We make end-of-line packing machines and sell them through dealers, who install and service them. Their customers still stack cartons by hand and are asking for a column carton palletizing robot.

1. Volume: 150 robots a year.
2. It takes cartons one at a time from a roller conveyor and stacks them on two pallets of 1,000 x 1,200 mm, 150 mm high. The rollers are 50 mm in diameter at 75 mm pitch, with their tops 600 mm above the floor.
3. Cartons are 320 to 440 mm across the held faces, 150 to 500 mm high, and weigh up to 30 kg. They are strapped, and their bottom flaps can sag.
4. Carton centres lie 1.1 to 2.2 m from the robot's centre. Stacks reach 1.6 m above the floor. Cartons are set lengthwise or crosswise, with gaps of 25 mm at most.
5. 240 cartons an hour, on the top layer too.
6. Payload of 80 kg at the tool flange, gripper included. The flange follows ISO 9409-1-125-6-M10, so that dealers can fit other tools.
7. The foot fits a 1,300 mm square. Nothing rises above 3.8 m. The complete robot weighs at most 1,300 kg, so that a dealer's 1.5 t truck can set it.
8. If power or air fails, carton and arm stay held. One failed brake must not let the arm drop.
9. Any axis that runs past its range at full speed is stopped mechanically, without breaking the arm. A dealer puts it right with hand tools and spare parts.
10. It works indoors, in dry air with cardboard dust. Live parts are protected to IP 40.
11. Supply is 400 V three-phase, 6 kW, and air at 0.6 MPa. The control cabinet is a separate order.

# The design

**What the stack asks of the arm**

The payload at 2.2 m puts 80 × 9.81 × 2.2 = 1.7 kN m on whatever holds it up. The top layer sets the pace. A 500 mm carton rises from 600 to 1,640 mm, drops 540 mm into place, and the gripper returns the same way. At 240 an hour that gets 15 s.

**Gravity on one axis only**

A jointed arm moving in a vertical plane would hold that 1.7 kN m at its shoulder all day. I let a carriage climb a turning column, and make elbow and wrist vertical axes. Gravity then loads only the lift; the other drives just accelerate.

Two links of 1.1 m would stand straight at the farthest carton. Links of 1,250 and 1,230 mm reach 2,480 mm, stay bent there, and fold to 949 mm at ±135°.

The column is a 350 x 400 mm box of 6 mm S235. Its two sides alone give 2 × 6 × 400²/6 = 320,000 mm³, so an estimated tilting moment of 4 kN m makes 12.5 MPa. Stiffness and straight rails matter more than strength.

**Lifting without dropping**

Carriage, arms and payload come to about 209 kg, or 2.05 kN. A motor and pinion on the carriage would add moving mass and leave one toothed mesh holding the arm. I hang a 40 mm ball screw inside the column, with its motor at the top.

Its lead is 40 mm. At 530 mm/s it turns at 795 rpm, against a first whirling speed near 1,350 rpm for 2,180 mm between supports and a 34 mm core. A 20 mm lead would need 1,590 rpm and fail.

A 24:60 belt stage and a 2 kW servo give 9.55 × 2.5 × 0.9 × 2π/0.04 = 3,370 N. The load puts 2,050 × 0.04/2π = 13 N m on the screw. The motor's brake holds 50 N m there through the belt, and a second brake on the screw itself holds 32 N m. A pulse wheel shows if the belt fails.

Four size 35 blocks, 260 mm apart in height and 250 mm across, take about 6 kN each at rest and up to 12 kN in a hard slew.

**Turning the column**

A gear rim of 300 mm radius would turn 0.2 mm of tooth play into 1.7 mm at the flange. Ahead of a hollow 34.86:1 cycloidal reducer, the play of a 22:88 gear pair shrinks to 0.16 mm. The reducer's bearings carry the column, and the cables pass through its middle.

The 2 kW motor gives 9.55 × 139.4 × 0.8 = 1,060 N m, and 3,190 at its peak. The payload's inertia is 80 × 2.48² = 490 kg m², about 750 with the arms, so 129°/s takes 0.5 s at peak torque.

**Elbow and wrist**

The elbow has a 1.5 kW motor and a 101:1 reducer: 570 N m rated, 1,730 peak. With about 164 kg m² it reaches 160°/s in 0.3 s. The wrist has 1 kW and 57:1: 145 N m, and 410 peak. All three peaks exceed their reducers' ratings of 1,960, 784 and 167 N m, so the supplier must confirm them as momentary loads.

**When an axis runs on**

Rigid stops would pass the blow into castings and gears, so the stops bend and are replaced.

At the slew, a 40 mm S355 post stands in a socket. Peak torque bends it to about 230 MPa, so it stays straight. A full-speed run-on carries ½ × 750 × 2.25² = 1.9 kJ. The post's plastic moment of 3.7 kN m takes that in 30°, with nothing counted for a motor that keeps driving. The post must be thickened to take that work too; its size and socket have to be worked out.

At the elbow, two horns on a 20 mm S355 plate meet the forearm 248 mm from its axis. Peak torque gives 7.0 kN and 160 MPa at the horn's root. A run-on brings ½ × 164 × 2.79² = 640 J, plus some 190 J if the motor keeps driving. I estimate 840 J before the castings meet, which leaves almost nothing over. The plate must become 25 mm thick: 840 × 25/20 = 1,050 J, with a quarter more force on the castings. The extra 5 mm, like 13 mm of the present 20, presses on the forearm's side below its top wall, so that side must be checked against cracking.

The lift has limit switches 10 mm past its stroke and four buffers at 50 mm.

**Holding a strapped carton**

Suction cups would leak at the straps and trust the flaps. The gripper clamps two sides instead. A 50 mm cylinder pulls with 900 N; at a friction of 0.5, two faces hold 900 N against the carton's 294 N. Three 8 mm tines then swing under the flaps, through the 25 mm gaps between rollers.

The fixed jaw is an 8 mm steel blade with 1 mm of rubber, so it draws out between cartons. Its 12 mm backing angle reaches down beside neighbours taller than 440 mm, where the gap grows from 9 to 21 mm.

**Leads across four axes**

Cables twist over 1,450 mm inside the column, 117° a metre at full slew. A closed energy chain follows the lift, and two conduits arch over elbow and wrist. The second limits the wrist to ±90° with this gripper. That gives both carton directions, but the arm's pose then decides which side the thin blade is on, and the stacking order must follow.

**Shapes for 150 a year**

Pedestal, turntable and column are cut plate, welded and stress-relieved. Their seats are milled afterwards, both rails' in one holding, because welding moves them. The arms are sand-cast A356-T6 with walls of about 10 mm and 1.5° draft: a pattern suits this number, and a casting joins box, motor cup and bosses without seams. The first forearms should be X-rayed at the elbow for shrinkage. Gripper plates are laser-cut 6061 on bought profile beams.

Motors, reducers, screw, guides, chain, bellows, cylinders and valves are bought. The screw supports' 14 mm holes must be checked against the supplier's drawing.

**Building it and getting back in**

The slew unit is built first and set on the anchored floor plate, then its motor goes in and the column is lowered over it. Arms with their drives follow, then gripper, leads, cap and bellows. Three rear covers open the column. The slew post lifts out through a plugged hole, and the elbow's plate comes off by four screws from below.

**Check against the brief**

1. Volume: met; 300 arm castings a year, about six a week, suit sand moulds.
2. Conveyor and pallets: met. The carton's underside travels from 85 to 1,885 mm above the floor. Another roller pitch needs another hook.
3. Cartons: the opening of 310 to 460 mm fits, and a 500 mm carton stays 15 mm below the slide's screws. Grip to be tested; the blade may spring 6 mm on a 150 mm carton.
4. Stacking: reach met, 949 to 2,480 mm; height met, 1,885 mm against 1,640; both directions met by ±90° at the wrist; gap to be tested, since 21 mm beside tall neighbours leaves only 4 mm for the blade's spring and placing errors (if they take more, the angle's long leg must end higher), and the stacking order must leave the moving jaw room.
5. Rate: lift 3,160/530 = 6.0 s, two half turns 3.9 s, jaw and hook 1.6 s. That is 11.5 s before lift ramps and settling; to be tested.
6. Payload: the drives suit 80 kg, subject to the reducers' ratings for peak torque and tilt. Gripper and carton come to about 77 kg, to be weighed. Flange met: six M10 on 125 mm, 80 mm bore, 10 mm pin.
7. Foot: met, 1,120 x 1,155 mm with its connectors. Height: met, about 3.4 m at the elbow conduit with the lift up. Mass: estimated at 1,025 kg; it may come out 100 kg higher, still inside the limit.
8. Holding: met for either lift brake. Latching valves and a check valve keep the grip; how long it lasts without air is to be tested. A power cut at full speed lets the elbow run on 27° and the column about 39°, plus what they turn before the brakes close. So a fence encloses all that arm, gripper and carton can sweep, and its gate's lock is sprung shut until all axes stand; both are ordered with the control cabinet. Missed if the ball nut fails, since neither brake then holds the carriage. A safety nut must catch it; its seat on the nut's housing and its room over the whole stroke have to be worked out. A broken screw is not covered; its 30 mm journal bears only 2,050/707 = 2.9 MPa, or 14 at the lift's peak. Whether that risk may stay must be asked of the buyer.
9. Run-on: missed at the slew, whose post is too thin if the motor keeps driving, and at the elbow, whose plate then has almost nothing over. Missed at the wrist, which has only the controller's limit, so its conduit could tear. It needs a replaceable stop just past ±90°, sized for the run-on; other tools then turn no further either. Its shape and its hold in the forearm's casting have to be worked out. At the lift, peak force and load put 10.1 + 2.05 = 12.2 kN on two buffers; what they and their stops bear must be worked out, then tested. After a hit, check the reducers for play.
10. Protection: IP 40 is missed at the junction board, and elsewhere is to be tested. The cap's two 115 mm openings are out of reach, but they admit dust to the column, where the 24 V junction board lies open. IP 40 keeps out a 1 mm wire, so the board needs a closed housing. Its depth and the entries for eleven leads have to be worked out. Dust also falls on belt and screw, so both openings need lids.
11. Supply: 400 V and 0.6 MPa met. The motors' ratings add up to 6.5 kW but do not all peak together. Still, 6 kW is missed for a moment: the slew alone ends its ramp at 3,190 × 2.25 = 7.2 kW. Its drive must cap that, and the rate be worked out again and tested.

The model that follows doesn't have the safety nut, the thicker slew post, the elbow's thicker plate, the wrist's stop, the board's housing and the cap's lids yet. All six hold up its release.

design.py (build123d, millimetres) builds the pieces and their assembly, and ends with product, the parts list, where each made piece names the folder of its shop programs. Its other words: bodies: what moves as one, the first standing still; joins: how the copies of a body hold; joints: a tree, each at 0 in the pose drawn; stops: copies that meet at the end of a range; loops: pins that close a linkage; couples: gears, screws, belts and cables; cables: drawn only; order: each copy with the way it comes from, and how far; show: about six seconds of the product at work; stands: false if it is held, hung or bolted down; mounted: what a wall, door or bench holds; slings: cloth or cord fast to two bodies; yearly: how many are made in a year; spec: the ratings, loads, sizes and flows of such a product; drives: what moves each axis; tools: tool points with their payload; unit: two parts of one bought reducer or screw. Part 1 of 5:

FILE: design.py
"""Four-axis column palletizer: slewing column, ball-screw lift, two-link arm and a clamp gripper for cartons."""

import math
from collections import namedtuple
from functools import cache

from build123d import *


UP, DOWN, AHEAD, BACK, LEFT, RIGHT = (0, 0, 1), (0, 0, -1), (1, 0, 0), (-1, 0, 0), (0, -1, 0), (0, 1, 0)
ON_BASE = (Align.CENTER, Align.CENTER, Align.MIN)
PITCH = {3: 0.5, 4: 0.7, 5: 0.8, 6: 1, 8: 1.25, 10: 1.5, 12: 1.75, 16: 2}
CORE = {3: 2.5, 4: 3.3, 5: 4.2, 6: 5, 8: 6.8, 10: 8.5, 12: 10.2, 16: 14}
CLEAR = {3: 3.4, 4: 4.5, 5: 5.5, 6: 6.6, 8: 9, 10: 11, 12: 13.5, 16: 20}
HEAD = {3: 5.5, 4: 7, 5: 8.5, 6: 10, 8: 13, 10: 16, 12: 18, 16: 24}
SINK = {4: 8, 5: 10, 6: 11, 8: 15, 10: 18, 12: 20}  # counterbores for those heads
THREAD = {5: 12, 6: 16, 8: 18, 10: 24, 12: 24}  # depth of blind threads
LEAD_IN, FIT, WELD_GAP = 0.5, 0.04, 0.2  # chamfer at seats; what a spigot or journal is under its bore; play of pieces that are welded into each other
DOWEL_PLAY, DOWEL_GIVE = 0.05, 2  # a dowel's slot is that much wider and longer than the dowel
EDGE_BREAK = 0.3  # plates too large for the tumbler have their cut edges broken at the bench


def polar(radius, angle):
    return radius * math.cos(math.radians(angle)), radius * math.sin(math.radians(angle))


def ring(diameter, count, start=0):
    return [polar(diameter / 2, start + 360 * k / count) for k in range(count)]


def grid(xs, ys):
    return [(x, y) for x in xs for y in ys]


def both(size):
    return -size, size


def shifted(points, *centres):
    return [(x + u, y + v) for u, v in centres for x, y in points]


def at_z(z, points):
    return [(x, y, z) for x, y in points]


def at_y(y, points):
    return [(x, y, z) for x, z in points]


def at_x(x, points):
    return [(x, y, z) for y, z in points]


# Axes and pose. From the column outward, x runs along the arm; the chain hangs on the -y side.
SLEW, ELBOW_BEND = 19, -47
ARM_Z, UPPER_ARM, FOREARM = 2250, 1250, 1230
SLEW_RANGE, LIFT_STROKE, ELBOW_RANGE, WRIST_RANGE = 170, (-1160, 640), 135, 360
LIFT_TRIP, OVERRUN = 10, 50  # past each end of the stroke stand a limit switch and then the buffers; the brakes need 30
LIFT_RANGE = [end + way * OVERRUN for end, way in zip(LIFT_STROKE, both(1))]
ZERO_PIN, ZERO_Z, ZERO_MARK = 8, 255, (4, 2)  # at zero a gauge pin passes skirt and drum, and two marks stand in line at elbow and wrist

# Servo motors, flange at z = 0 and shaft down
Motor = namedtuple("Motor", "name frame body pilot circle shaft reach cover cap brake kg")
MAIN_MOTOR = Motor("AC servo motor 130 frame, 2 kW 400 V, 9.55 N m, 3000 rpm top, 20 N m brake 24 V, absolute encoder", 130, 215, 110, 145, 22, 55, (104, 18), (72, 25), 50, 13)
ELBOW_MOTOR = Motor("AC servo motor 130 frame, 1.5 kW 400 V, 7.16 N m, 3000 rpm top, 13.7 N m brake 24 V, absolute encoder", 130, 150, 110, 145, 22, 55, (104, 18), (72, 25), 34, 9.5)
WRIST_MOTOR = Motor("AC servo motor 100 frame, 1 kW 400 V, 3.18 N m, 3000 rpm, 8 N m brake 24 V, absolute encoder", 100, 135, 95, 115, 19, 45, (86, 25), (70, 32), 30, 5.4)
MOTOR_FLANGE, MOTOR_SHOULDER, MOTOR_BEARING = 12, 8, (25, 52, 15)
KEY_W, KEY_L, KEY_SUNK, KEYWAY, KEY_Z = 6, 32, 3.5, 2.8, -27  # DIN 6885
SOCKET_L, POWER_SOCKET, ENCODER_SOCKET, PLUG_OUT, PLUG_L = 16, 28, 16, 34, 38

# Cycloidal reducers, output face at z = 0; the bolt circles are typical of their class, and follow the make that is bought
Reducer = namedtuple("Reducer", "name ratio out body flange height case collar bore crank cranks spur nose screw screws out_screw out_screws cord kg")
SLEW_GEAR = Reducer("hollow cycloidal reducer 200C, 34.86:1, 1960 N m, with centre gear", 34.86, 245, 285, 347, 100, (8, 92), (40, 75), 70, 82, 3, (88, 100), 86, 12, ring(317, 12, 15), 12, ring(190, 12, 15), 3, 56)
ELBOW_GEAR = Reducer("cycloidal reducer 80E, 101:1, 784 N m, with input gear", 101, 160, 190, 222, 84, (8, 70), (25, 45), 40, 42, 2, (3, 14), 22, 8, ring(206, 12, 15), 10, [polar(64, a + b) for a in both(90) for b in (-36, -12, 12, 36)], 2, 13)
WRIST_GEAR = Reducer("cycloidal reducer 20E, 57:1, 167 N m, with input gear", 57, 100, 122, 146, 65, (7, 55), (20, 36), 34, 26, 2, (3, 11), 15, 6, ring(134, 12, 15), 8, [polar(31, a + b) for a in both(90) for b in (-30, 0, 30)], 1.5, 4.7)
SPIGOT = 4  # depth of the recess that centres a reducer's output
Dowel = namedtuple("Dowel", "at d length")  # pressed half into a reducer's carrier, it clocks the link by a slot
ELBOW_DOWEL, WRIST_DOWEL = Dowel((0, 42), 12, 24), Dowel(polar(41, 75), 8, 20)

# Floor plate and pedestal
FLOOR_W, FLOOR_T, FLOOR_R, FLOOR_Y = 1120, 20, 45, -180
ANCHOR_ROW = (-490, -163, 163, 490)
ANCHORS = shifted(grid(ANCHOR_ROW[::3], ANCHOR_ROW) + grid(ANCHOR_ROW[1:3], ANCHOR_ROW[:1]), (0, FLOOR_Y))
FLANGE_W, FLANGE_T, FLANGE_R, FLANGE_BORE = 760, 25, 20, 560
FLANGE_SCREWS = grid(both(337.5), (*both(112.5), *both(337.5)))
DRUM_R, DRUM_T, DRUM_Z, DRUM_H = 305, 8, FLOOR_T + FLANGE_T, 225
DRUM_WINDOW, DRUM_WINDOW_Z = 56, (15, 80)  # degrees round the back, and heights
DECK_Z, DECK_T, DECK_D, SEAT_BORE, DECK_DRAINS = 144, 25, 2 * (DRUM_R - DRUM_T - WELD_GAP), 72, ring(320, 4, 45)
CARRIER_Z = DECK_Z + DECK_T - SPIGOT
TUBE_D, TUBE_BORE, TUBE_L, TUBE_FLANGE, TUBE_SCREWS = 65, 58, 186, (110, 6), ring(92, 4, 45)
TUBE_CORD, TUBE_CORD_Z = 2, 7  # O-ring on the tube's spigot
TUBE_BUSH = (50, 20, 4)  # bore, length and lip of the plastic bush in each mouth
# The slew's stop: a post that stands in a socket, holds the drive's peak torque, and bends by 30 degrees to take a run-on at full speed, 1.9 kJ.
POST_D, POST_L, POST_R, POST_PLAY, SLEEVE = 40, 200, 245, 0.3, (50, 50)
POST_SOCKET, POST_SOCKET_Z, POST_Z = (70, 70), 108, 118
STOP_LUG, POST_WAY, POST_WAY_AT = (80, 60, 25), 80, polar(POST_R, 112.5)  # the post is changed through a plugged hole in disc and foot
HOOD_W, HOOD_H, HOOD_T, HOOD_WINDOW, PANEL_Z = 360, 115, 5, (300, 70), 52  # connector hood
PANEL, PANEL_SCREWS = (336, 98, 4), grid(both(160), both(40))
POWER_INLET, SIGNAL_INLET, AIR_INLET = (-72, 130), (55, 83), 128  # place and screw pitch of Han 24B and Han 10B housings
INLET_ROWS, EARTH_STUD = 32, (128, -24)

# Turntable
HUB_D, HUB_Z, HUB_H, GEAR_ROOM, FLANGE_ROOM, CASE_SEAT, SEAM_BEVEL = 400, 235, 60, 276, 349, 20, 7
CORD_LEAD_IN = (2.5, 30)  # width and angle of the cone that leads the reducer's O-ring into its seat
HUB_CLAMPS, COVER_CLAMPS = ring(364, 4, 45), ring(320, 4, 45)  # for the fixture; they lie between the inner and the outer seam
COVER_D, COVER_T, COVER_BORE = 380, 30, 77
HUB_PORTS, PORT_THREAD = grid([20], (90, -90)), 8  # each reducer has a grease nipple and a vent screw
HUB_PAD, PINION_WAY, PILOT_DEPTH, BEARING_RELIEF = (-178, 56, 68, 12), 54, 7, (92, 2)  # motor pad from x to x, half width and corner
GEAR_BEARING, TUBE_SEAL = (80, 100, 10), (65, 85, 10)  # 61816 and DIN 3760
BEARING_SEAT = GEAR_BEARING[1:]  # H7: only the turning inner ring is pressed, so that the thin bearing keeps its clearance
GEAR_BALLS = (90, 5.5)  # that bearing's pitch circle and ball
GEAR_JOURNAL, GEAR_FLOAT = GEAR_BEARING[0] + 0.02, 0.2  # k6; the centre gear's end play between its two bearings
MODULE, PINION_TEETH, WHEEL_TEETH, BACKLASH = 2, 22, 88, 0.1
PINION_W, PINION_HUB, PINION_L, WHEEL_Z = 24, 38, 46, (271, 291)
SLEW_MOTOR_X = -MODULE * (PINION_TEETH + WHEEL_TEETH) / 2
GEAR_BEARING_Z = HUB_Z + HUB_H
SLEW_MOTOR_Z = GEAR_BEARING_Z + COVER_T - 2
DISC_R, DISC_T, DISC_Z, SKIRT_T, SKIRT_H = 316, 20, GEAR_BEARING_Z + COVER_T, 4, 110
SKIRT_Z = DISC_Z + DISC_T - SKIRT_H

# Column
FOOT_R, FOOT_T, FOOT_SCREWS, FOOT_DOWELS = 312, 20, ring(580, 16, 11.25), ring(580, 2, 90)
COLUMN_Z, CAP_Z, COLUMN_W, COLUMN_D, WALL = DISC_Z + DISC_T + FOOT_T, 3279, 350, 400, 6
INSIDE_X, INSIDE_Y = WALL - COLUMN_D / 2, COLUMN_W / 2 - WALL
WEB_X, SHELF_Z, SHELF_T, FRAME_T, FRAME_W = 63, 3165, 12, 12, 32
RAIL_X, RAIL_Y, BAR_X, BAR_W, BAR_T = 205, 125, 195, 70, 15
RAIL_PAD, RAIL_EDGE = (-20, 30), 3  # across from the rail's middle; each rail is set against a milled edge on its pad
FACING, RAW_PAD = 2, 15  # stock on flange, disc and foot, and the thickness of the pads, before they are milled on their weldments
RIB_Z, RIB_W, WEB_TOP = range(600, 3200, 500), 64, 3175
WINDOW, WINDOW_Z, COVER, COVER_SCREWS = (220, 340), (620, 1700, 2940), (270, 390, 2), grid(both(123), (-180, -60, 60, 180))  # service windows
CONDUIT_ENDS, ELBOW_GLAND, GLAND_BEND = [(-130, 470), (-30, 3235)], 32, 42
HOIST, HOIST_PAD = (40, 2660), (90, 160, 20)
CAP_L, CAP_T, CAP_HOLE = 550, 6, 115
CAP_SCREWS = grid([INSIDE_X + FRAME_W / 2], range(-130, 131, 65)) + grid(range(-105, 136, 80), both(INSIDE_Y - FRAME_W / 2))
BOARD, BOARD_HOLES, BOARD_Z, STANDOFF = (180, 110, 1.6), grid((-84, 0, 84), both(49)), 1780, 10
CELL_HOLDER, CELL_PEGS = (-46, -14), [(-23.24, 6), (23.24, -6)]  # Keystone 2460
BOARD_PLUGS = {"encoder trunk": (-42, -44), "slew": (-60, 44), "lift": (-24, 44), "elbow": (-60, 22), "wrist": (-24, 22), "signal trunk": (42, -44), "gripper": (58, 44),
               "lower switch": (14, 22), "upper switch": (34, 22), "pulses": (54, 22), "brake": (74, 22)}
D_SUBS, D_SUB_PITCH = {"encoder trunk": 25, "signal trunk": 15, "slew": 9, "lift": 9, "elbow": 9, "wrist": 9, "gripper": 9}, {9: 25, 15: 33.3, 25: 47.1}  # poles, and the pitch of their screws, IEC 60807
# The cables twist with the slew over the 1450 between two clamps, 120 degrees a metre.
CABLE_CLAMP, CLAMP_BORE, CLAMP_AXIS, CLAMP_SCREWS, CLAMP_Y, CLAMP_Z = (86, 30, 94), 38, WEB_X, grid(both(33), [0]), 150, 1550  # DIN 3015
COUPLING_PLATE, COUPLING_Z, COUPLING_L = (105, 68, 4), 1700, 55  # the leads of the energy chain plug in here
POWER_COUPLING, AIR_COUPLING, COUPLINGS = 20, 16, grid((42, 9, -22), [-125])

# Lift
Guide = namedtuple("Guide", "name rail block gap height holes screw pitch")
LIFT_GUIDE = Guide("linear guide size 35, rail with two wiped ball blocks", (34, 29), (112, 70), 7.5, 55, grid(both(25), both(25)), 8, 80)
JAW_GUIDE = Guide("linear guide size 20, rail with two ball blocks", (20, 17.5), (77.5, 44), 4.6, 30, grid(both(18), both(16)), 5, 60)
CARRIAGE, CARRIAGE_X, END_FRAME_T = (380, 340, 25), RAIL_X + LIFT_GUIDE.height, 3
BLOCK_Z, BUFFER, BUFFER_STUD, BUFFER_X = 130, (40, 40), 14, CARRIAGE_X + CARRIAGE[2] / 2 - BAR_X  # the buffers meet the frames on the carriage plate's edges
RAIL_Z = [ARM_Z + end + way * (CARRIAGE[0] / 2 + END_FRAME_T + BUFFER[1]) for end, way in zip(LIFT_RANGE, both(1))]
RAIL_L, STOP, STOP_Y, STOP_SCREWS = RAIL_Z[1] - RAIL_Z[0], (90, 40, 105), 120, (35, 70)
SCREW_X, SCREW_D, SCREW_LEAD, SCREW_Z, JOURNAL, SCREW_END = 133, 40, 40, (940, 3120), 30, 22
SUPPORT_H, SUPPORT_W, PAD_T, SHIM_T = 51, 128, 12, 1  # BK30 and BF30 bearing blocks; shims set the screw parallel to the rails
SUPPORT_SCREW, SUPPORT_HOLE, SUPPORT_SHOULDER = 12, 14, 78  # both blocks take M12, sunk into shoulders of that height
Support = namedtuple("Support", "name length z holes")
FIXED_END = Support("ball screw support BK30, two angular-contact bearings and lock nut", 45, SCREW_Z[1] + 22.5, grid(both(51), both(11.5)))
FREE_END = Support("ball screw support BF30, floating ball bearing", 32, SCREW_Z[0] - 16, grid(both(51), [0]))
# A second brake holds the screw itself, 32 N m against the load's 13; a pulse wheel tells when screw and motor part company.
BRAKE_END = FREE_END._replace(name="spring-applied brake 32 N m, 24 V 26 W, with keyed hub, bore 22", z=FREE_END.z - 38)
SCREW_BRAKE, BRAKE_PILOT, BRAKE_SCREWS, BRAKE_HUB, BRAKE_NECK = (110, 46), 60, ring(96, 4, 45), (44, -60, -6), 28  # the hub's diameter, and its ends from the mounting face
BRAKE_Z, PULSE_WHEEL, PULSE_NOTCH = BRAKE_END.z - BRAKE_END.length / 2, (94, 8), (8, 18, 10)  # the notches' count, width and depth
WHEEL_TOP, BRAKE_HOLE = BRAKE_Z + BRAKE_HUB[1], (-82, BRAKE_Z - 30, 16)
NUT_D, NUT_FLANGE, NUT_SCREWS = 70, (105, 76, 15), [polar(43.5, a + b) for a in both(90) for b in (-30, 0, 30)]
BELT_PITCH, BELT_W, BELT_T, BELT_SPAN, PULLEY_TEETH, PULLEY_W, PULLEY_Z = 8, 30, 2.6, 178, (24, 60), 38, 3183  # HTD 704-8M
PULLEY_R = [teeth * BELT_PITCH / 2 / math.pi - 0.686 for teeth in PULLEY_TEETH]
LIFT_MOTOR_X = SCREW_X - BELT_SPAN
MOTOR_PLATE, MOTOR_PLATE_X, PLATE_SCREWS, PLATE_SLOT, JACK_THREAD = (190, 240, 12), -10, grid((-80, 55), both(100)), (24, 12), 22
SHELF_WINDOW, SHELF_HOLE = (-172, 30, 72), (CONDUIT_ENDS[1][0], -142, 30)
HOUSING_BACK, HOUSING_W, HOUSING_Z, HOUSING_SCREWS, HOUSING_DOWELS = 45, 110, (-35, 45), grid(both(38), (-20, 30)), grid(both(15), [5])
SWITCH_Y, SWITCH_Z = 35, [ARM_Z + end + way * LIFT_TRIP + edge for end, way, edge in zip(LIFT_STROKE, both(1), HOUSING_Z)]
WEB_SWITCHES = grid([SWITCH_Y], SWITCH_Z) + [(0, WHEEL_TOP - PULSE_WHEEL[1] / 2)]

# Bellows
BELLOWS_X, BELLOWS_W, CLOTH = (210, 350), 352, 2
FOLD, PLEAT_OPEN, PLEAT_LAID = 30, 55, 4
END_FRAME_Z, END_FRAME_NOTCH = 400, (250, 147)
END_FRAME_SCREWS = grid([CARRIAGE_X + CARRIAGE[2] / 2], (-90, 0, 90))
UPPER_PLEATS, STACKED_PLEATS, LOWER_PLEATS = 14, 29, 49

# Upper arm, from the middle of its root face
ROOT_X = CARRIAGE_X + CARRIAGE[2]
ELBOW_X = UPPER_ARM - ROOT_X
ROOT, ROOT_DOWELS = (25, 340, 370), grid(both(135), [-32])
ROOT_SCREWS = grid(both(140), both(135)) + grid(both(58), (*both(126), *both(160)))
ROOT_DRAFT, ROOT_SEAT_Z, ROOT_BAYS, BAY_CORNER = 7.5, 111, [(-190, -106), both(82), (106, 190)], 11  # milled seats for the screws
CAST_WALL, CAST_FILLET, DRAFT, STOCK = 10, 6, 1.5, 3.5
ARM_HALF, ARM_DECK, ARM_PARTING, FLANGE_LIP = 100, 85, 30, 12
# x, half widths of the top and the bottom flange, the box's underside, the gussets' top and the webs' bottom; bottom flanges and gussets run out at the same x
ROOT_ROWS = [(15, 168, 166, -70, 185, -185), (60, 168, 166, -69, 185, -185), (200, 168, 166, -65, 147, -162), (280, 168, 144, -59, 125, -154), (420, 138, 102, -47, 87, -141)]
TIP_ROWS = [(420, 138, None, -47, None, -141), (450, 132, None, -43, None, -136), (715, 118, None, 2, None, -11), (905, 118, None, 2, None, -11)]
ARM_ROWS = ROOT_ROWS + TIP_ROWS[1:]
RIB_SLOTS, RIB_SLOT = [(250, -98), (340, -88), (430, -78)], (64, 22, 6)  # length, width and slope
CUP_D, CUP_Z, CUP_WALL, CUP_PAD = 280, (-13, 135), 12, 190
ELBOW_OUT_Z, SEAT_PLATE, GEAR_CHAMBER, ELBOW_PORTS = -29, 26, 170, [(76, 0), (0, 76)]
ARM_CONDUIT, ARM_GROMMET, ARM_OPENING, ARM_WINDOW = (735, 0), (605, 0), 90, (770, 0)
ARM_CLAMPS, CUP_DRAINS = grid([ARM_CONDUIT[0] + 22], both(34)), grid([0], both(120))  # the fixture's bolts pass under the conduit plate and through the cup's drains
# The elbow's stop: an anchor-shaped plate under the arm, whose two horns meet the forearm's side level with its top wall and hold the drive's peak torque.
# In a run-on at full speed and load a horn bends, and stops the forearm short of the webs; the plate is then changed
ELBOW_STOP_AT, STOP_SEAT, STOP_ROW, STOP_CORNER, NECK_FILLET = ELBOW_RANGE + 0.5, (615, 0, -28), 55, 8, 20
STOP_PLATE, STOP_PLATE_SCREWS, STOP_PLATE_DOWELS = (96, 146, 20), grid(both(35), both(STOP_ROW)), grid([0], both(STOP_ROW))
STOP_DOWEL, STOP_THREAD, BOSS_W, BOSS_DRAFT, BOSS_FILLET = (16, 40), 22, STOP_PLATE[1] - 2 * STOP_ROW, 5, 4  # two dowels lead the blow into two cast bosses
HORN = [(170, 26, 20), (229, 7, 10), (238, 0, 10), (256, 0, 2), (256, 13, 4), (184, 53, 9)]  # its corners: along the forearm from the elbow, back from the pad's seat, and radius
HORN_PAD, HORN_PAD_AT = (12, STOP_PLATE[2], 2), 248  # spares the paint in a slow touch
ARM_ENTRY, DUCT_SCREWS = (55, -5, 44), grid((-155, -130), [0])

# Forearm, from the elbow axis in its top face
FORE_Z, FORE_W, FORE_H, FORE_PARTING, EDGE_R = ELBOW_OUT_Z + SPIGOT, 204, 125, -66, 6
ELBOW_BOSS, WRIST_BOSS, WRIST_WALL, WRIST_FLOOR, WRIST_PAD, WRIST_PORTS = (240, 165), (208, 140), 11, -60, 150, [(57, 0), (0, 57)]
WRIST_COLLAR = (156, 38)  # the hollow round the reducer's seat: inside and height
ELBOW_ROOM, ELBOW_MOUTH, ELBOW_WEB, SPOT_FACE, LID, LID_SCREWS = 212, 160, 26, (22, 2), (200, 2), ring(182, 6)
FORE_CONDUITS, FORE_GROMMET = [(455, 0), (955, 0)], (1045, -50)
FORE_CLAMPS = shifted(grid([0], both(38)), *FORE_CONDUITS)  # for the fixture's bolts, under the conduit plates
PAD_H, CONDUIT_PLATE, CONDUIT_SCREWS, CONDUIT_WAY, GLAND, GLAND_HOLE, GROMMET = 2, (90, 6), grid(both(36), both(36)), 60, 40, 40.5, 36
HATCH, HATCH_CORNER, HATCH_COVER, HATCH_SCREWS = (60, 90), 15, (96, 126, 2), grid(both(39), both(54))

# Energy chain and its two ducts
CHAIN_Y, CHAIN_W, CHAIN_H, LINK, LINK_BEND, LINKS = -316, 100, 40, 47, 18, (11, 10, 19)
LINK_STOP = 30  # the loop hangs at R150, clear of the links' stops at R90
CHAIN_LID, CHAIN_CHEEK, CHAIN_EYE, CHAIN_PIN, CHAIN_PLAY, CHAIN_END = 3, 4, 30, 12, 0.2, 66  # a joint has two cheeks a side
TONGUE = (2, 8, 6)  # closes the gap between two lids: its thickness, and its reach before and past the pin
DUCT_T, DUCT_END, DUCT_H, DUCT_BACK, KEY_WAY_IN, CHAIN_END_SCREWS = 3, -372, 58, 38, 12, grid([55], both(30))
MOVING_DUCT = (310, 370, -114, 25)  # back, front, inner end and top
FIXED_DUCT = (8, MOVING_DUCT[1] - LINK / math.sin(math.radians(LINK_BEND / 2)), -COLUMN_W / 2, 1898)
HANGER_W, HANGER_H, FIXED_PIN_Z, CHAIN_HOLE = 112, (92, 112), 1765, (38, 1866, 44)

# Tool hub and gripper, from the middle of the tool flange: ISO 9409-1-125-6-M10
TOOL_L, TOOL_TOP, TOOL_NECK, TOOL_FLANGE, TOOL_WEB = 136, (150, 20), 104, (160, 16), 16
TOOL_BORE, TOOL_SCREWS, TOOL_DOWEL, RING = 80, ring(125, 6, 30), (62.5, 0), (70, 20)
HUB_PLATE, TOP_PLATE_X, TOP_PLATE_T, GRIPPER_W = (290, 240, 15), (-230, 420), 8, 250
BEAM, BEAM_Y, END_PLATE_T = (40, 80), 105, 8
BEAM_TOP = -HUB_PLATE[2] - TOP_PLATE_T
BEAM_BOTTOM = BEAM_TOP - BEAM[1]
SLOT_W, SLOT_LIP, SLOT_ROOM, SLOT_DEPTH = 8.2, 4.3, 20, 13  # series 40, slot 8
HUB_PLATE_SCREWS, TOP_PLATE_SCREWS = grid(both(125), both(BEAM_Y)), grid((190, 400), both(BEAM_Y))
HUB_PLATE_DOWELS = grid(both(100), [0])
JAW_X, JAW_Z, JAW_T, JAW_PAD, JAW_STROKE = (-160, 300), (-603, -665), 10, (380, 3), 150
JAW_SINK, FIXED_JAW_T, JAW_FACING, JAW_ANGLE, JAW_BOLT_X = 13.6, 8, 1, (75, 125, 12), (-209, -190)  # the blade hangs on an angle, EN 10056
JAW_BOLTS = grid(JAW_BOLT_X, both(BEAM_Y))  # through top plate and beam into the angle
BLADE_SCREWS = grid((-100, 0, 100), (BEAM_BOTTOM - 28, BEAM_BOTTOM - 110))
JAW_RAIL, SLIDE_X, SLIDE_T, JAW_BLOCK_X = (70, 410), (244, 392), 15, (274, 360)
SLIDE_Z = BEAM_BOTTOM - JAW_GUIDE.height - SLIDE_T
CHEEK_Y, CHEEK_T, CHEEK_X = BEAM_Y, 12, JAW_X[1] + JAW_PAD[1] + JAW_T
CHEEK_SCREWS, CHEEK_TOP_SCREWS, CHEEK_WINDOWS = (-180, -315, -450, -585), (323, 343, 378), [(-215, 90), (-375, 130), (-515, 110)]
CYLINDER_Z, CYLINDER_X, CYLINDER_NOSE, ROD_OUT, ROD_HOLE, CYLINDER_SCREWS = -63, 155, 40, 37, 17.5, grid(both(23.25), both(23.25))  # ISO 15552, bore 50
MOUNT, MOUNT_SCREWS, LUG, LUG_SCREWS = (16, 100, 80), both(38), (16, 50, 90), both(14)
LUG_X = CYLINDER_X + ROD_OUT + JAW_STROKE
HOOK, HOOK_SHAFT, HOOK_BUSH, HOOK_STROKE, PIN = (332, -613), 16, (20, 26, 2), 80, 10
HOOK_SWING, HOOK_PARK = 110, 20  # degrees in all, and past the upright when it is open
HOOK_LEVER = HOOK_STROKE / 2 / math.sin(math.radians(HOOK_SWING / 2))
# The tines swing between conveyor rollers of 50 at their own pitch; they open 40 or more above the stack, and park 13 above the carton's underside.
TINE_Y, TINE_T, TINE = 75, 8, (55, 67, 65)  # shut, they reach 33 under the carton
CLEVIS = [HOOK[k] + polar(HOOK_LEVER, HOOK_SWING / 2)[k] for k in range(2)]
TRUNNION = (CLEVIS[0], -285)
VALVE, VALVE_SCREWS, VALVE_PORTS = (360, -66), grid([-40, 5], [0]), grid((-26, -9), [11])
VALVE_PLUG, VALVE_STUB, VALVE_WAY = (-17.5, -6), (10, 18), 13  # the clamp's two ports and the coils' plug point down through the top plate
SENSOR_BOX, SENSOR_BOX_SCREWS, SENSOR_PORTS, BOX_EAR = (-40, BEAM_BOTTOM + BEAM[0] / 2), grid(both(45), [0]), grid((-30, -10, 10, 30), [0]), 11  # in the back beam's lower slot
CARTON_SENSOR, SENSOR_WAY = (-112, -62), 28  # beside the fixed jaw, over every carton and out of the slide's way
AIR_SET, AIR_SET_TURN = (228, -52), -45  # the branch fitting, and in line with it the regulator
BRANCH_SCREWS, REGULATOR_SCREWS, REGULATOR_X, PORT_Z = grid([0], (0, -14)), grid((58, 71), [0]), (42, 78), 7
AIR_SET_SCREWS = BRANCH_SCREWS + REGULATOR_SCREWS
BRACKET, BRACKET_BACK, BRACKET_GLAND, BRACKET_SCREWS = (110, 45, 3), -56, -90, grid(both(35), [-HUB_PLATE[2] / 2])


# Features that many pieces share; each works on the part that is being built

def facing(points, way=UP):
    return [Plane(point, z_dir=way).location for point in points]


def holes(points, diameter, depth, way=DOWN):
    with Locations(*facing(points, way)):
        Cylinder(diameter / 2, depth, align=ON_BASE, mode=Mode.SUBTRACT)


def drilled(points, diameter, depth, way=DOWN):
    """Blind holes that end in the drill's point."""
    holes(points, diameter, depth, way)
    with Locations(*facing([Vector(point) + Vector(way) * depth for point in points], way)):
        Cone(diameter / 2, 0, diameter * 0.18, align=ON_BASE, mode=Mode.SUBTRACT)


def tapped(points, size, way=DOWN, depth=None):
    """Blind threads, drilled three pitches deeper."""
    depth = depth or THREAD[size]
    drilled(points, CORE[size], depth + 3 * PITCH[size], way)
    holes(points, size, depth, way)


def sunk(points, size, depth, way=DOWN):
    holes(points, CLEAR[size], depth, way)
    holes(points, SINK[size], size + 1, way)


def grease_ports(points, depth):
    holes(points, CORE[6], depth)
    holes(points, 6, PORT_THREAD)


def seat(point, diameter, depth, way=DOWN):
    """A bore with a lead-in."""
    holes([point], diameter, depth, way)
    with Locations(*facing([point], way)):
        Cone(diameter / 2 + LEAD_IN, diameter / 2, LEAD_IN, align=ON_BASE, mode=Mode.SUBTRACT)


def dowel_slot(point, diameter):
    """Points to the z axis, and so takes up the error in the distance to the spigot or the other dowel."""
    x, y, z = point
    with BuildSketch(Plane.XY.offset(z)) as slot:
        with Locations((x, y)):
            SlotOverall(diameter + DOWEL_GIVE, diameter + DOWEL_PLAY, math.degrees(math.atan2(y, x)))
    return slot.sketch


def break_edges():
    """Round both faces of a plate, before its screw holes go in."""
    chamfer(edges().filter_by(Plane.XY), EDGE_BREAK)


def block(xs, ys, zs, mode=Mode.ADD):
    with Locations((sum(xs) / 2, sum(ys) / 2, sum(zs) / 2)):
        Box(*(abs(b - a) for a, b in (xs, ys, zs)), mode=mode)


def rods(points, diameter, length, way=UP):
    with Locations(*facing(points, way)):
        Cylinder(diameter / 2, length, align=ON_BASE)


def oblong(xs, ys, radius=0, mode=Mode.ADD):
    with Locations((sum(xs) / 2, sum(ys) / 2)):
        size = [abs(b - a) for a, b in (xs, ys)]
        RectangleRounded(*size, radius, mode=mode) if radius else Rectangle(*size, mode=mode)


def outline(points, plane=Plane.XY):
    """A closed sketch through (x, y) or (x, y, radius)."""
    with BuildSketch(plane) as sketch:
        turn = sum(a[0] * b[1] - a[1] * b[0] for a, b in zip(points, [*points[1:], points[0]]))
        Polygon(*[point[:2] for point in points[::1 if turn > 0 else -1]], align=None)
        for radius in sorted({point[2] for point in points if len(point) > 2}):
            corners = [point[:2] for point in points if point[2:] == (radius,)]
            fillet([v for v in sketch.vertices() if any(math.dist((v.X, v.Y), corner) < 1e-3 for corner in corners)], radius)
    return sketch.sketch


def turned(profile, mode=Mode.ADD):
    """Revolves (radius, z) about the z axis."""
    revolve(outline(profile, Plane.XZ), Axis.Z, mode=mode)


def sleeve(bore, diameter, zs, mode=Mode.ADD):
    turned([(bore / 2, zs[0]), (diameter / 2, zs[0]), (diameter / 2, zs[1]), (bore / 2, zs[1])], mode)


def hexagon(across, height, z=0, mode=Mode.ADD):
    extrude(outline(ring(across / math.cos(math.pi / 6), 6), Plane.XY.offset(z)), height, mode=mode)


def bent(corners, thickness, radius, plane):
    """The section of a folded sheet, from the corners of its middle line."""
    with BuildSketch(plane) as sketch:
        with BuildLine():
            FilletPolyline(*corners, radius=radius + thickness / 2)
        trace(line_width=thickness)
    return sketch.sketch


def involute(teeth, plane):
    """A spur gear's outline, 20 degrees, with a tooth on the x axis."""
    pitch = MODULE * teeth / 2
    base, root, tip = pitch * math.cos(math.radians(20)), pitch - 1.25 * MODULE, pitch + MODULE
    unwound = lambda r: math.degrees(math.tan(math.acos(base / r)) - math.acos(base / r))
    half = lambda r: math.degrees((math.pi * MODULE / 2 - BACKLASH) / pitch / 2) + unwound(pitch) - unwound(max(r, base))
    low = max(base, root + 0.2)
    with BuildSketch() as tooth:
        with BuildLine():
            for side in both(1):
                Line(polar(root - 1, side * half(low)), polar(low, side * half(low)))
                ThreePointArc(*[polar(r, side * half(r)) for r in (low, (low + tip) / 2, tip)])
            ThreePointArc(polar(tip, -half(tip)), (tip, 0), polar(tip, half(tip)))
            Line(*[polar(root - 1, a) for a in both(half(low))])
        make_face()
    with BuildSketch(plane) as sketch:
        Circle(root)
        with PolarLocations(0, teeth):
            add(tooth.sketch)
    return sketch.sketch


def spaced(length, pitch):
    """Screw places along a rail, from its middle."""
    count = int((length - pitch / 2) // pitch) + 1
    return [pitch * (k - (count - 1) / 2) for k in range(count)]


# Base

def make_floor_plate():
    with BuildPart() as plate:
        with BuildSketch():
            with Locations((0, FLOOR_Y)):
                RectangleRounded(FLOOR_W, FLOOR_W, FLOOR_R)
        extrude(amount=FLOOR_T)
        break_edges()
        holes(at_z(FLOOR_T, ANCHORS), CLEAR[16], FLOOR_T)
        holes(at_z(FLOOR_T, FLANGE_SCREWS), 16, FLOOR_T)
    return plate.part


def make_pedestal_flange():
    with BuildPart() as flange:
        with BuildSketch():
            RectangleRounded(FLANGE_W, FLANGE_W, FLANGE_R)
            Circle(FLANGE_BORE / 2, mode=Mode.SUBTRACT)
        extrude(amount=FLANGE_T)
        break_edges()
        holes(at_z(FLANGE_T, FLANGE_SCREWS), CLEAR[16], FLANGE_T)
    return flange.part


def make_pedestal_drum():
    with BuildPart() as drum:
        sleeve(2 * (DRUM_R - DRUM_T), 2 * DRUM_R, (0, DRUM_H))
        window = [(0, 0), *[polar(2 * DRUM_R, 90 + side * DRUM_WINDOW / 2) for side in both(1)]]
        extrude(outline(window, Plane.XY.offset(DRUM_WINDOW_Z[0])), DRUM_WINDOW_Z[1] - DRUM_WINDOW_Z[0], mode=Mode.SUBTRACT)
        holes([(0, DRUM_R, ZERO_Z - DRUM_Z)], ZERO_PIN, 2 * DRUM_T, LEFT)
    return drum.part


def make_pedestal_deck():
    with BuildPart() as deck:
        Cylinder(DECK_D / 2, DECK_T, align=ON_BASE)
        seat((0, 0, DECK_T), SLEW_GEAR.out, SPIGOT)
        seat((0, 0, 0), SEAT_BORE, DECK_T, UP)
        holes(at_z(0, SLEW_GEAR.out_screws), CLEAR[12], DECK_T, UP)
        tapped(at_z(0, TUBE_SCREWS), 5, UP)
        holes(at_z(DECK_T, DECK_DRAINS), CLEAR[8], DECK_T)
        holes([(0, -POST_R, DECK_T)], POST_SOCKET[0] + 2 * WELD_GAP, DECK_T)
        tapped(at_z(0, shifted(CLAMP_SCREWS, (0, CLAMP_Y))), 6, UP)
    return deck.part


HOOD_DEPTH = FLANGE_W / 2 - math.sqrt(DRUM_R ** 2 - (HOOD_W / 2 - HOOD_T) ** 2) - WELD_GAP


def make_connector_hood():
    """The face lies on y = 0, and the three flanges reach back to the drum."""
    side, top, mid = HOOD_W / 2 - HOOD_T / 2, HOOD_H - HOOD_T / 2, -HOOD_T / 2
    with BuildPart() as hood:
        extrude(bent([(mid, 0), (mid, top), (-HOOD_DEPTH, top)], HOOD_T, HOOD_T, Plane.YZ), HOOD_W / 2 - 2 * HOOD_T, both=True)
        holes([(0, -FLANGE_W / 2, HOOD_H)], 2 * (DRUM_R + WELD_GAP), HOOD_H)
        extrude(bent([(-side, -HOOD_DEPTH), (-side, mid), (side, mid), (side, -HOOD_DEPTH)], HOOD_T, HOOD_T, Plane.XY), HOOD_H - 2 * HOOD_T, dir=UP)
        with BuildSketch(Plane.XZ):
            with Locations((0, PANEL_Z)):
                RectangleRounded(*HOOD_WINDOW, 6)
        extrude(amount=HOOD_T, mode=Mode.SUBTRACT)
        holes(at_y(0, shifted(PANEL_SCREWS, (0, PANEL_Z))), 5, HOOD_T, LEFT)
    return hood.part


def inlet_screws(inlet):
    return shifted(grid(both(inlet[1] / 2), both(INLET_ROWS / 2)), (inlet[0], 0))


def make_connector_plate():
    with BuildPart() as plate:
        with BuildSketch():
            RectangleRounded(*PANEL[:2], 4)
            for x, pitch in (POWER_INLET, SIGNAL_INLET):
                oblong((x - pitch / 2 + 9, x + pitch / 2 - 9), both(17.5), 2, Mode.SUBTRACT)
        extrude(amount=PANEL[2])
        break_edges()
        holes(at_z(PANEL[2], PANEL_SCREWS), CLEAR[5], PANEL[2])
        holes(at_z(PANEL[2], inlet_screws(POWER_INLET) + inlet_screws(SIGNAL_INLET)), 4, PANEL[2])
        holes([(AIR_INLET, 10, PANEL[2])], 16, PANEL[2])
        holes([(*EARTH_STUD, PANEL[2])], 6, PANEL[2])
    return plate.part


TUBE_OUTSIDE = [(TUBE_FLANGE[0] / 2, -TUBE_FLANGE[1]), (TUBE_FLANGE[0] / 2, 0), ((SEAT_BORE - FIT) / 2, 0), ((SEAT_BORE - FIT) / 2, 14), (TUBE_D / 2, 20), (TUBE_D / 2, TUBE_L - 3), (TUBE_D / 2 - 1, TUBE_L)]

TUBE_GROOVE = SEAT_BORE - 1.6 * TUBE_CORD, [TUBE_CORD_Z + 0.65 * z for z in both(TUBE_CORD)]


def make_cable_tube():
    with BuildPart() as tube:
        turned([(TUBE_BORE / 2, -TUBE_FLANGE[1]), *TUBE_OUTSIDE, (TUBE_BORE / 2, TUBE_L)])
        sleeve(TUBE_GROOVE[0], SEAT_BORE, TUBE_GROOVE[1], Mode.SUBTRACT)
        seat((0, 0, TUBE_L), TUBE_BORE, 1)
        seat((0, 0, -TUBE_FLANGE[1]), TUBE_BORE, 1, UP)
        holes(at_z(0, TUBE_SCREWS), CLEAR[5], TUBE_FLANGE[1])
    return tube.part


def make_stop_post():
    with BuildPart() as post:
        Cylinder(POST_D / 2, POST_L, align=ON_BASE)
    return post.part


def make_post_socket():
    diameter, height = POST_SOCKET
    with BuildPart() as socket:
        Cylinder(diameter / 2, height, align=ON_BASE)
        seat((0, 0, height), POST_D + POST_PLAY, POST_SOCKET_Z + height - POST_Z)
    return socket.part


# Turntable

def motor_screws(motor):
    return ring(motor.circle, 4, 45)


CASE_Z = CARRIER_Z + SLEW_GEAR.collar[1] - HUB_Z
PAD_Z = SLEW_MOTOR_Z - GEAR_BEARING_Z


def make_turntable_ring():
    """The inner seam to the gear cover lies in the bevel, clear of the pinion."""
    inner, outer, case, (lead, angle) = GEAR_ROOM / 2, HUB_D / 2, SLEW_GEAR.body / 2, CORD_LEAD_IN
    with BuildPart() as part:
        turned([(inner, 0), (outer, 0), (outer, HUB_H), (inner + SEAM_BEVEL, HUB_H), (inner, HUB_H - SEAM_BEVEL)])
        holes([(0, 0, 0)], FLANGE_ROOM, CASE_Z, UP)
        holes([(0, 0, CASE_Z)], SLEW_GEAR.body, CASE_SEAT, UP)
        with Locations((0, 0, CASE_Z)):
            Cone(case + lead, case, lead / math.tan(math.radians(angle)), align=ON_BASE, mode=Mode.SUBTRACT)
        tapped(at_z(CASE_Z, SLEW_GEAR.screws), 12, UP)
        holes(at_z(HUB_H, HUB_CLAMPS), CLEAR[8], HUB_H)
    return part.part


def make_gear_cover():
    with BuildPart() as part:
        sleeve(COVER_BORE, COVER_D, (0, COVER_T))
        seat((0, 0, 0), *BEARING_SEAT, UP)
        holes([(0, 0, GEAR_BEARING[2])], *BEARING_RELIEF, UP)
        with BuildSketch(Plane.XY.offset(PAD_Z)):
            oblong(HUB_PAD[:2], both(HUB_PAD[2]), HUB_PAD[3])
        extrude(amount=COVER_T - PAD_Z, mode=Mode.SUBTRACT)
        seat((0, 0, PAD_Z), *TUBE_SEAL[1:])
        holes([(SLEW_MOTOR_X, 0, PAD_Z)], PINION_WAY, PAD_Z)
        seat((SLEW_MOTOR_X, 0, PAD_Z), MAIN_MOTOR.pilot, PILOT_DEPTH)
        tapped(at_z(PAD_Z, shifted(motor_screws(MAIN_MOTOR), (SLEW_MOTOR_X, 0))), 8)
        grease_ports(at_z(COVER_T, HUB_PORTS), COVER_T)
        holes(at_z(COVER_T, COVER_CLAMPS), CLEAR[8], COVER_T)
    return part.part


def make_turntable_disc():
    with BuildPart() as disc:
        with BuildSketch():
            Circle(DISC_R - WELD_GAP)
            Circle(115, mode=Mode.SUBTRACT)
            oblong((HUB_PAD[0] - 2, 0), both(HUB_PAD[2] + 4), 12, Mode.SUBTRACT)
        extrude(amount=DISC_T)
        break_edges()
        holes(at_z(DISC_T, FOOT_SCREWS + FOOT_DOWELS), 12, DISC_T)
        holes([(*POST_WAY_AT, DISC_T)], POST_WAY, DISC_T)
    return disc.part


def make_stop_lug():
    """Stands on edge against the ring and under the disc; x runs outward."""
    length, height, thickness = STOP_LUG
    with BuildPart() as lug:
        block((0, length), (-height, 0), both(thickness / 2))
    return lug.part


def make_turntable_skirt():
    with BuildPart() as skirt:
        sleeve(2 * DISC_R, 2 * (DISC_R + SKIRT_T), (0, SKIRT_H))
        break_edges()
        holes([(-DISC_R - SKIRT_T, 0, ZERO_Z - SKIRT_Z)], ZERO_PIN, 2 * SKIRT_T, AHEAD)
    return skirt.part


def keyway(shaft, zs):
    block((0, shaft / 2 + KEYWAY), both(KEY_W / 2), zs, Mode.SUBTRACT)


SET_SCREW_Z = -11  # from a motor shaft's shoulder


def make_slew_pinion():
    """From the shoulder of the motor's shaft downward."""
    with BuildPart() as pinion:
        extrude(involute(PINION_TEETH, Plane.XY.offset(-PINION_L)), PINION_W, dir=UP)
        rods([(0, 0, 0)], PINION_HUB, PINION_L - PINION_W, DOWN)
        seat((0, 0, 0), MAIN_MOTOR.shaft, PINION_L)
        keyway(MAIN_MOTOR.shaft, (-PINION_L, 0))
        holes([(0, 0, SET_SCREW_Z)], 6, PINION_HUB, AHEAD)
    return pinion.part


# Column. Upright plates lie flat in their own frame, with y as the height above the floor.

def make_column_foot():
    with BuildPart() as foot:
        with BuildSketch():
            Circle(FOOT_R)
            oblong((INSIDE_X + 10, WEB_X - 10), both(INSIDE_Y - 10), 10, Mode.SUBTRACT)
        extrude(amount=FOOT_T)
        break_edges()
        holes(at_z(FOOT_T, FOOT_SCREWS), CLEAR[12], FOOT_T)
        holes(at_z(FOOT_T, FOOT_DOWELS), 12.05, FOOT_T)
        holes(at_z(FOOT_T, END_FRAME_SCREWS), 6, FOOT_T)
        holes([(*POST_WAY_AT, FOOT_T)], POST_WAY, FOOT_T)
    return foot.part


def make_right_side():
    with BuildPart() as side:
        block(both(COLUMN_D / 2), (COLUMN_Z, CAP_Z), (0, WALL))
        chamfer(side.edges().filter_by(Axis.Y), EDGE_BREAK)
        holes([(*HOIST, WALL)], 17, WALL)
    return side.part


def make_left_side():
    with BuildPart() as side:
        add(make_right_side())
        holes(at_z(WALL, CONDUIT_ENDS), ELBOW_GLAND + 0.5, WALL)
        holes([(*CHAIN_HOLE[:2], WALL)], CHAIN_HOLE[2], WALL)
    return side.part


BACK_SCREWS = shifted(COVER_SCREWS, *grid([0], WINDOW_Z))
JACK_Z = SHELF_Z + MOTOR_PLATE[2] / 2


def make_column_back():
    with BuildPart() as back:
        with BuildSketch():
            oblong(both(INSIDE_Y), (COLUMN_Z, CAP_Z))
            with Locations(*grid([0], WINDOW_Z)):
                RectangleRounded(*WINDOW, 30, mode=Mode.SUBTRACT)
        extrude(amount=WALL)
        holes(at_z(WALL, BACK_SCREWS), 6, WALL)
        holes([(0, JACK_Z, WALL)], CLEAR[6], WALL)
    return back.part


def make_column_web():
    with BuildPart() as web:
        block(both(INSIDE_Y), (COLUMN_Z, WEB_TOP), (0, WALL))
        for end in (FIXED_END, FREE_END, BRAKE_END):
            holes(at_z(WALL, shifted(end.holes, (0, end.z))), CLEAR[SUPPORT_SCREW], WALL)
        holes(at_z(WALL, WEB_SWITCHES), 12.5, WALL)
        holes([(*BRAKE_HOLE[:2], WALL)], BRAKE_HOLE[2], WALL)
        holes(at_z(WALL, shifted(CLAMP_SCREWS, (0, CLAMP_Z))), 6, WALL)
        holes(at_z(WALL, shifted(BOARD_HOLES, (0, BOARD_Z))), 3, WALL)
    return web.part


def make_column_rib():
    with BuildPart() as rib:
        front, back = BAR_X - BAR_T, WEB_X + WALL
        extrude(outline([(back, 0), (back, RIB_W), (front, RIB_W), (front, 8), (front - 8, 0)]), WALL / 2, both=True)
    return rib.part


RAIL_SCREWS = [sum(RAIL_Z) / 2 + z for z in spaced(RAIL_L, LIFT_GUIDE.pitch)]
END_SCREWS = [end + way * z for end, way in zip(RAIL_Z, both(1)) for z in STOP_SCREWS]
BAR_Y = INSIDE_Y - RAIL_Y  # from the rail to the side plate

def make_rail_bar():
    """Along x as the height above the floor, its front on z = 0 and the rail on y = 0."""
    with BuildPart() as bar:
        block((COLUMN_Z, CAP_Z), (BAR_Y - BAR_W, BAR_Y), (-BAR_T, 0))
        holes(at_z(0, grid(RAIL_SCREWS, [0])), 8, BAR_T)
        holes(at_z(0, grid(END_SCREWS, [STOP_Y - RAIL_Y])), 12, BAR_T)
    return bar.part


def make_rail_pad():
    """From the rail's middle, its milled seat on z = 0."""
    with BuildPart() as pad:
        block(both(RAIL_L / 2), RAIL_PAD, (BAR_X - RAIL_X, 0))
        block(both(RAIL_L / 2), (LIFT_GUIDE.rail[0] / 2, RAIL_PAD[1]), (0, RAIL_EDGE))
        holes(at_z(0, grid(spaced(RAIL_L, LIFT_GUIDE.pitch), [0])), CLEAR[8], RAIL_X - BAR_X)
    return pad.part


def make_other_rail_bar():
    with BuildPart() as bar:
        add(make_rail_bar())
        mirror(about=Plane.XZ, mode=Mode.REPLACE)
    return bar.part


def support_pad(screws, half, zs):
    with BuildPart() as pad:
        with BuildSketch():
            oblong(both(half), zs, 6)
        extrude(amount=PAD_T)
        holes(at_z(PAD_T, screws), SUPPORT_SCREW, PAD_T)
    return pad.part


def make_upper_pad():
    """The lift's whole load hangs on it, so it spans from rib to rib."""
    return support_pad(FIXED_END.holes, INSIDE_Y - RIB_W, (RIB_Z[-1] - 15 - FIXED_END.z, WEB_TOP - FIXED_END.z))


LOWER_PAD_SCREWS = shifted(FREE_END.holes, (0, 0), (0, BRAKE_END.z - FREE_END.z))


def make_lower_pad():
    """Carries the free support and, under it, the brake's mount."""
    return support_pad(LOWER_PAD_SCREWS, SUPPORT_W / 2 + 8, (BRAKE_Z - FREE_END.z, FREE_END.length / 2 + 5))


def make_brake_mount():
    """About the screw's axis, with the brake's face on z = 0."""
    radius, thickness = SCREW_BRAKE[0] / 2, BRAKE_END.length
    screws = shifted(BRAKE_END.holes, (0, thickness / 2))
    with BuildPart() as mount:
        block((-SUPPORT_H, radius), both(SUPPORT_W / 2), (0, thickness))
        seat((0, 0, 0), BRAKE_PILOT, thickness, UP)
        tapped(at_z(0, BRAKE_SCREWS), 6, UP)
        holes(at_x(radius, screws), CLEAR[SUPPORT_SCREW], radius + SUPPORT_H, BACK)
        holes(at_x(radius, screws), SINK[SUPPORT_SCREW], radius - SUPPORT_EAR, BACK)
    return mount.part


def make_pulse_wheel():
    """It also holds the brake's hub on the screw."""
    (diameter, thickness), (count, width, depth) = PULSE_WHEEL, PULSE_NOTCH
    with BuildPart() as wheel:
        with BuildSketch():
            Circle(diameter / 2)
            Circle(CLEAR[8] / 2, mode=Mode.SUBTRACT)
            with PolarLocations(diameter / 2, count, 180 / count):
                Rectangle(2 * depth, width, mode=Mode.SUBTRACT)
        extrude(amount=thickness)
    return wheel.part


def make_coupling_plate():
    """Lies in the corner between web and left side."""
    length, width, thickness = COUPLING_PLATE
    with BuildPart() as plate:
        block((WEB_X - length, WEB_X), (-INSIDE_Y, width - INSIDE_Y), (-thickness, 0))
        holes(at_z(0, COUPLINGS[:2]), POWER_COUPLING + 0.5, thickness)
        holes(at_z(0, COUPLINGS[2:]), AIR_COUPLING + 0.5, thickness)
    return plate.part


def shim(end):
    return cover((SUPPORT_W, end.length, SHIM_T), end.holes, SUPPORT_SCREW)


def make_upper_shim():
    return shim(FIXED_END)


def make_lower_shim():
    return shim(FREE_END)


def make_hoist_pad():
    """Butts against the web."""
    width, height, thickness = HOIST_PAD
    with BuildPart() as pad:
        with BuildSketch():
            oblong((WEB_X - width - HOIST[0], WEB_X - HOIST[0]), both(height / 2), 8)
        extrude(amount=thickness)
        holes([(0, 0, thickness)], 16, thickness)
    return pad.part


SHELF_SCREWS = shifted(PLATE_SCREWS, (LIFT_MOTOR_X, 0))


def make_motor_shelf():
    with BuildPart() as shelf:
        with BuildSketch():
            oblong((INSIDE_X, WEB_X), both(INSIDE_Y))
            oblong(SHELF_WINDOW[:2], both(SHELF_WINDOW[2]), 8, Mode.SUBTRACT)
        extrude(amount=SHELF_T)
        holes([(*SHELF_HOLE[:2], SHELF_T)], SHELF_HOLE[2], SHELF_T)
        holes(at_z(SHELF_T, SHELF_SCREWS), 10, SHELF_T)
    return shelf.part


def make_top_frame():
    with BuildPart() as frame:
        with BuildSketch():
            oblong((INSIDE_X, BAR_X - BAR_T), both(INSIDE_Y))
            oblong((INSIDE_X + FRAME_W, COLUMN_D), both(INSIDE_Y - FRAME_W), 10, Mode.SUBTRACT)
        extrude(amount=FRAME_T)
        holes(at_z(FRAME_T, CAP_SCREWS), 8, FRAME_T)
    return frame.part


def make_cap():
    with BuildPart() as cap:
        with BuildSketch():
            oblong((-COLUMN_D / 2, CAP_L - COLUMN_D / 2), both(COLUMN_W / 2), 3)
        extrude(amount=CAP_T)
        holes(at_z(CAP_T, grid((LIFT_MOTOR_X, SCREW_X), [0])), CAP_HOLE, CAP_T)
        break_edges()
        holes(at_z(CAP_T, CAP_SCREWS), CLEAR[8], CAP_T)
        holes(at_z(CAP_T, END_FRAME_SCREWS), 6, CAP_T)
    return cap.part


def cover(size, screws, screw, large=False):
    with BuildPart() as plate:
        with BuildSketch():
            RectangleRounded(*size[:2], 8)
        extrude(amount=size[2])
        if large:
            break_edges()
        holes(at_z(size[2], screws), CLEAR[screw], size[2])
    return plate.part


def make_service_cover():
    return cover(COVER, COVER_SCREWS, 6, large=True)


def make_junction_board():
    with BuildPart() as board:
        Box(*BOARD, align=ON_BASE)
        holes(at_z(BOARD[2], BOARD_HOLES), 3.2, BOARD[2])
        holes(at_z(BOARD[2], shifted(CELL_PEGS, CELL_HOLDER)), 2.65, BOARD[2])
        for name, poles in D_SUBS.items():
            holes(at_z(BOARD[2], shifted(grid(both(D_SUB_PITCH[poles] / 2), [0]), BOARD_PLUGS[name])), 3.2, BOARD[2])
    return board.part


def make_motor_plate():
    with BuildPart() as plate:
        with BuildSketch():
            with Locations((MOTOR_PLATE_X, 0)):
                RectangleRounded(*MOTOR_PLATE[:2], 10)
            Circle(MAIN_MOTOR.pilot / 2 + 0.2, mode=Mode.SUBTRACT)
            with Locations(*PLATE_SCREWS):
                SlotOverall(*PLATE_SLOT, mode=Mode.SUBTRACT)
        extrude(amount=MOTOR_PLATE[2])
        holes(at_z(MOTOR_PLATE[2], motor_screws(MAIN_MOTOR)), 8, MOTOR_PLATE[2])
        tapped([(MOTOR_PLATE_X - MOTOR_PLATE[0] / 2, 0, MOTOR_PLATE[2] / 2)], 6, AHEAD, JACK_THREAD)
    return plate.part


def make_end_stop():
    """Stands on z = 0, with the buffer's face on x = 0."""
    with BuildPart() as stop:
        block((0, STOP[0]), both(STOP[1] / 2), (0, STOP[2]))
        sunk(at_z(STOP[2], grid(STOP_SCREWS, [0])), 12, STOP[2])
        tapped([(0, 0, BUFFER_X)], 8, AHEAD)
    return stop.part


def make_bellows_frame():
    with BuildPart() as frame:
        with BuildSketch():
            oblong(BELLOWS_X, both(COLUMN_W / 2), 2)
            oblong((0, END_FRAME_NOTCH[0]), both(END_FRAME_NOTCH[1]), 2, Mode.SUBTRACT)
        extrude(amount=END_FRAME_T / 2, both=True)
        break_edges()
        holes(at_z(END_FRAME_T / 2, END_FRAME_SCREWS), CLEAR[6], END_FRAME_T)
    return frame.part


def duct(sizes, hanger):
    """A channel, open below, whose front leg hangs lower at the outer end and takes the chain."""
    back, front, inner, top = sizes
    mid = DUCT_T / 2
    with BuildPart() as part:
        extrude(bent([(back + mid, top - DUCT_BACK), (back + mid, top - mid), (front - mid, top - mid), (front - mid, top - DUCT_H)], DUCT_T, DUCT_T, Plane.XZ.offset(-inner)), inner - DUCT_END, dir=LEFT)
        block((front - DUCT_T, front), (DUCT_END, DUCT_END + HANGER_W), (top - hanger, top - DUCT_H))
    return part.part


def chain_pins(lift=0):
    """Each link's heading, from 0 straight down at the fixed end to 180 straight up."""
    return [min(max((k + 0.5 - LINKS[0] + lift / 2 / LINK) * LINK_BEND, 0), 180) for k in range(sum(LINKS))]


CHAIN = [(FIXED_DUCT[1] - DUCT_T - CHAIN_H / 2, FIXED_PIN_Z)]
for heading in chain_pins():
    CHAIN.append(tuple(a + b for a, b in zip(CHAIN[-1], polar(LINK, heading - 90))))
FIXED_END_SCREWS = [(CHAIN_Y + y, CHAIN[0][1] + z) for z, y in CHAIN_END_SCREWS]
MOVING_END_SCREWS = [(CHAIN_Y + y, CHAIN[-1][1] - ARM_Z + z) for z, y in CHAIN_END_SCREWS]


def make_fixed_duct():
    with BuildPart() as part:
        add(duct(FIXED_DUCT, HANGER_H[0]))
        holes(at_x(FIXED_DUCT[1], FIXED_END_SCREWS), CLEAR[6], DUCT_T, BACK)
    return part.part


def make_moving_duct():
    back, front, _, _ = MOVING_DUCT
    with BuildPart() as part:
        add(duct(MOVING_DUCT, HANGER_H[1]))
        holes(at_x(front, MOVING_END_SCREWS), CLEAR[6], DUCT_T, BACK)
        holes(at_x(back, DUCT_SCREWS), CLEAR[6], DUCT_T, AHEAD)
        holes(at_x(front, DUCT_SCREWS), KEY_WAY_IN, DUCT_T, BACK)
    return part.part


# Carriage

BLOCK_SCREWS = shifted(LIFT_GUIDE.holes, *grid(both(RAIL_Y), both(BLOCK_Z)))
CARRIAGE_EDGE_SCREWS = [(y, CARRIAGE[2] / 2) for _, y in END_FRAME_SCREWS]


def make_carriage_plate():
    """Lies on the face that meets the blocks; x runs across the column and y up it."""
    height, width, thickness = CARRIAGE
    with BuildPart() as plate:
        with BuildSketch():
            RectangleRounded(width, height, 5)
        extrude(amount=thickness)
        break_edges()
        sunk(at_z(thickness, BLOCK_SCREWS), 8, thickness)
        sunk(at_z(thickness, HOUSING_SCREWS), 10, thickness)
        holes(at_z(thickness, ROOT_SCREWS + ROOT_DOWELS), 12, thickness)
        holes(at_z(thickness, HOUSING_DOWELS), 8, thickness)
        for side in both(1):
            tapped(at_y(side * height / 2, CARRIAGE_EDGE_SCREWS), 6, (0, -side, 0))
    return plate.part


HOUSING_FACE, HOUSING_PIN = CARRIAGE_X - SCREW_X, 16


def make_nut_housing():
    with BuildPart() as housing:
        block((-HOUSING_BACK, HOUSING_FACE), both(HOUSING_W / 2), HOUSING_Z)
        seat((0, 0, HOUSING_Z[0]), NUT_D, HOUSING_Z[1] - HOUSING_Z[0], UP)
        tapped(at_z(HOUSING_Z[0], NUT_SCREWS), 8, UP)
        tapped(at_x(HOUSING_FACE, HOUSING_SCREWS), 10, BACK)
        drilled(at_x(HOUSING_FACE, HOUSING_DOWELS), 8.05, HOUSING_PIN, BACK)
    return housing.part


# Arms

def arm_section(x, top_half, low_half, floor, rib_top, rib_low):
    """The box with its top flanges and the webs under it; near the root also gussets above, and bottom flanges."""
    lean = math.tan(math.radians(DRAFT))
    outer, inner, deck, r = ARM_HALF, ARM_HALF - CAST_WALL - 3, ARM_DECK, CAST_FILLET
    down, gusset, flange = (floor - rib_low) * lean, [], []
    if rib_top:
        up, foot = (rib_top - deck) * lean, min(r, 0.4 * (rib_top - deck))
        gusset = [(inner, deck, foot), (inner + up, rib_top, foot / 2), (outer - up, rib_top, foot / 2), (outer, deck, foot)]
    if low_half:
        foot = min(r, 0.4 * (low_half - outer))
        flange = [(outer, floor + FLANGE_LIP, foot), (low_half, floor + FLANGE_LIP, 2 * foot / 3), (low_half, floor, 2 * foot / 3), (outer, floor, foot)]
    half = [*gusset, (top_half, deck, 4), (top_half, deck - FLANGE_LIP, 4), (outer, deck - FLANGE_LIP, r), *(flange or [(outer, floor)]), (outer - down, rib_low, 3), (inner + down, rib_low, 3), (inner, floor, r)]
    return outline(half + [(-y, *rest) for y, *rest in half[::-1]], Plane.YZ.offset(x))


def drafted(diameter, parting, zs):
    """The profile of a round boss that leaves the sand both ways."""
    lean = math.tan(math.radians(DRAFT))
    return [(diameter / 2 - lean * abs(z - parting), z) for z in (zs[0], parting, zs[1])]
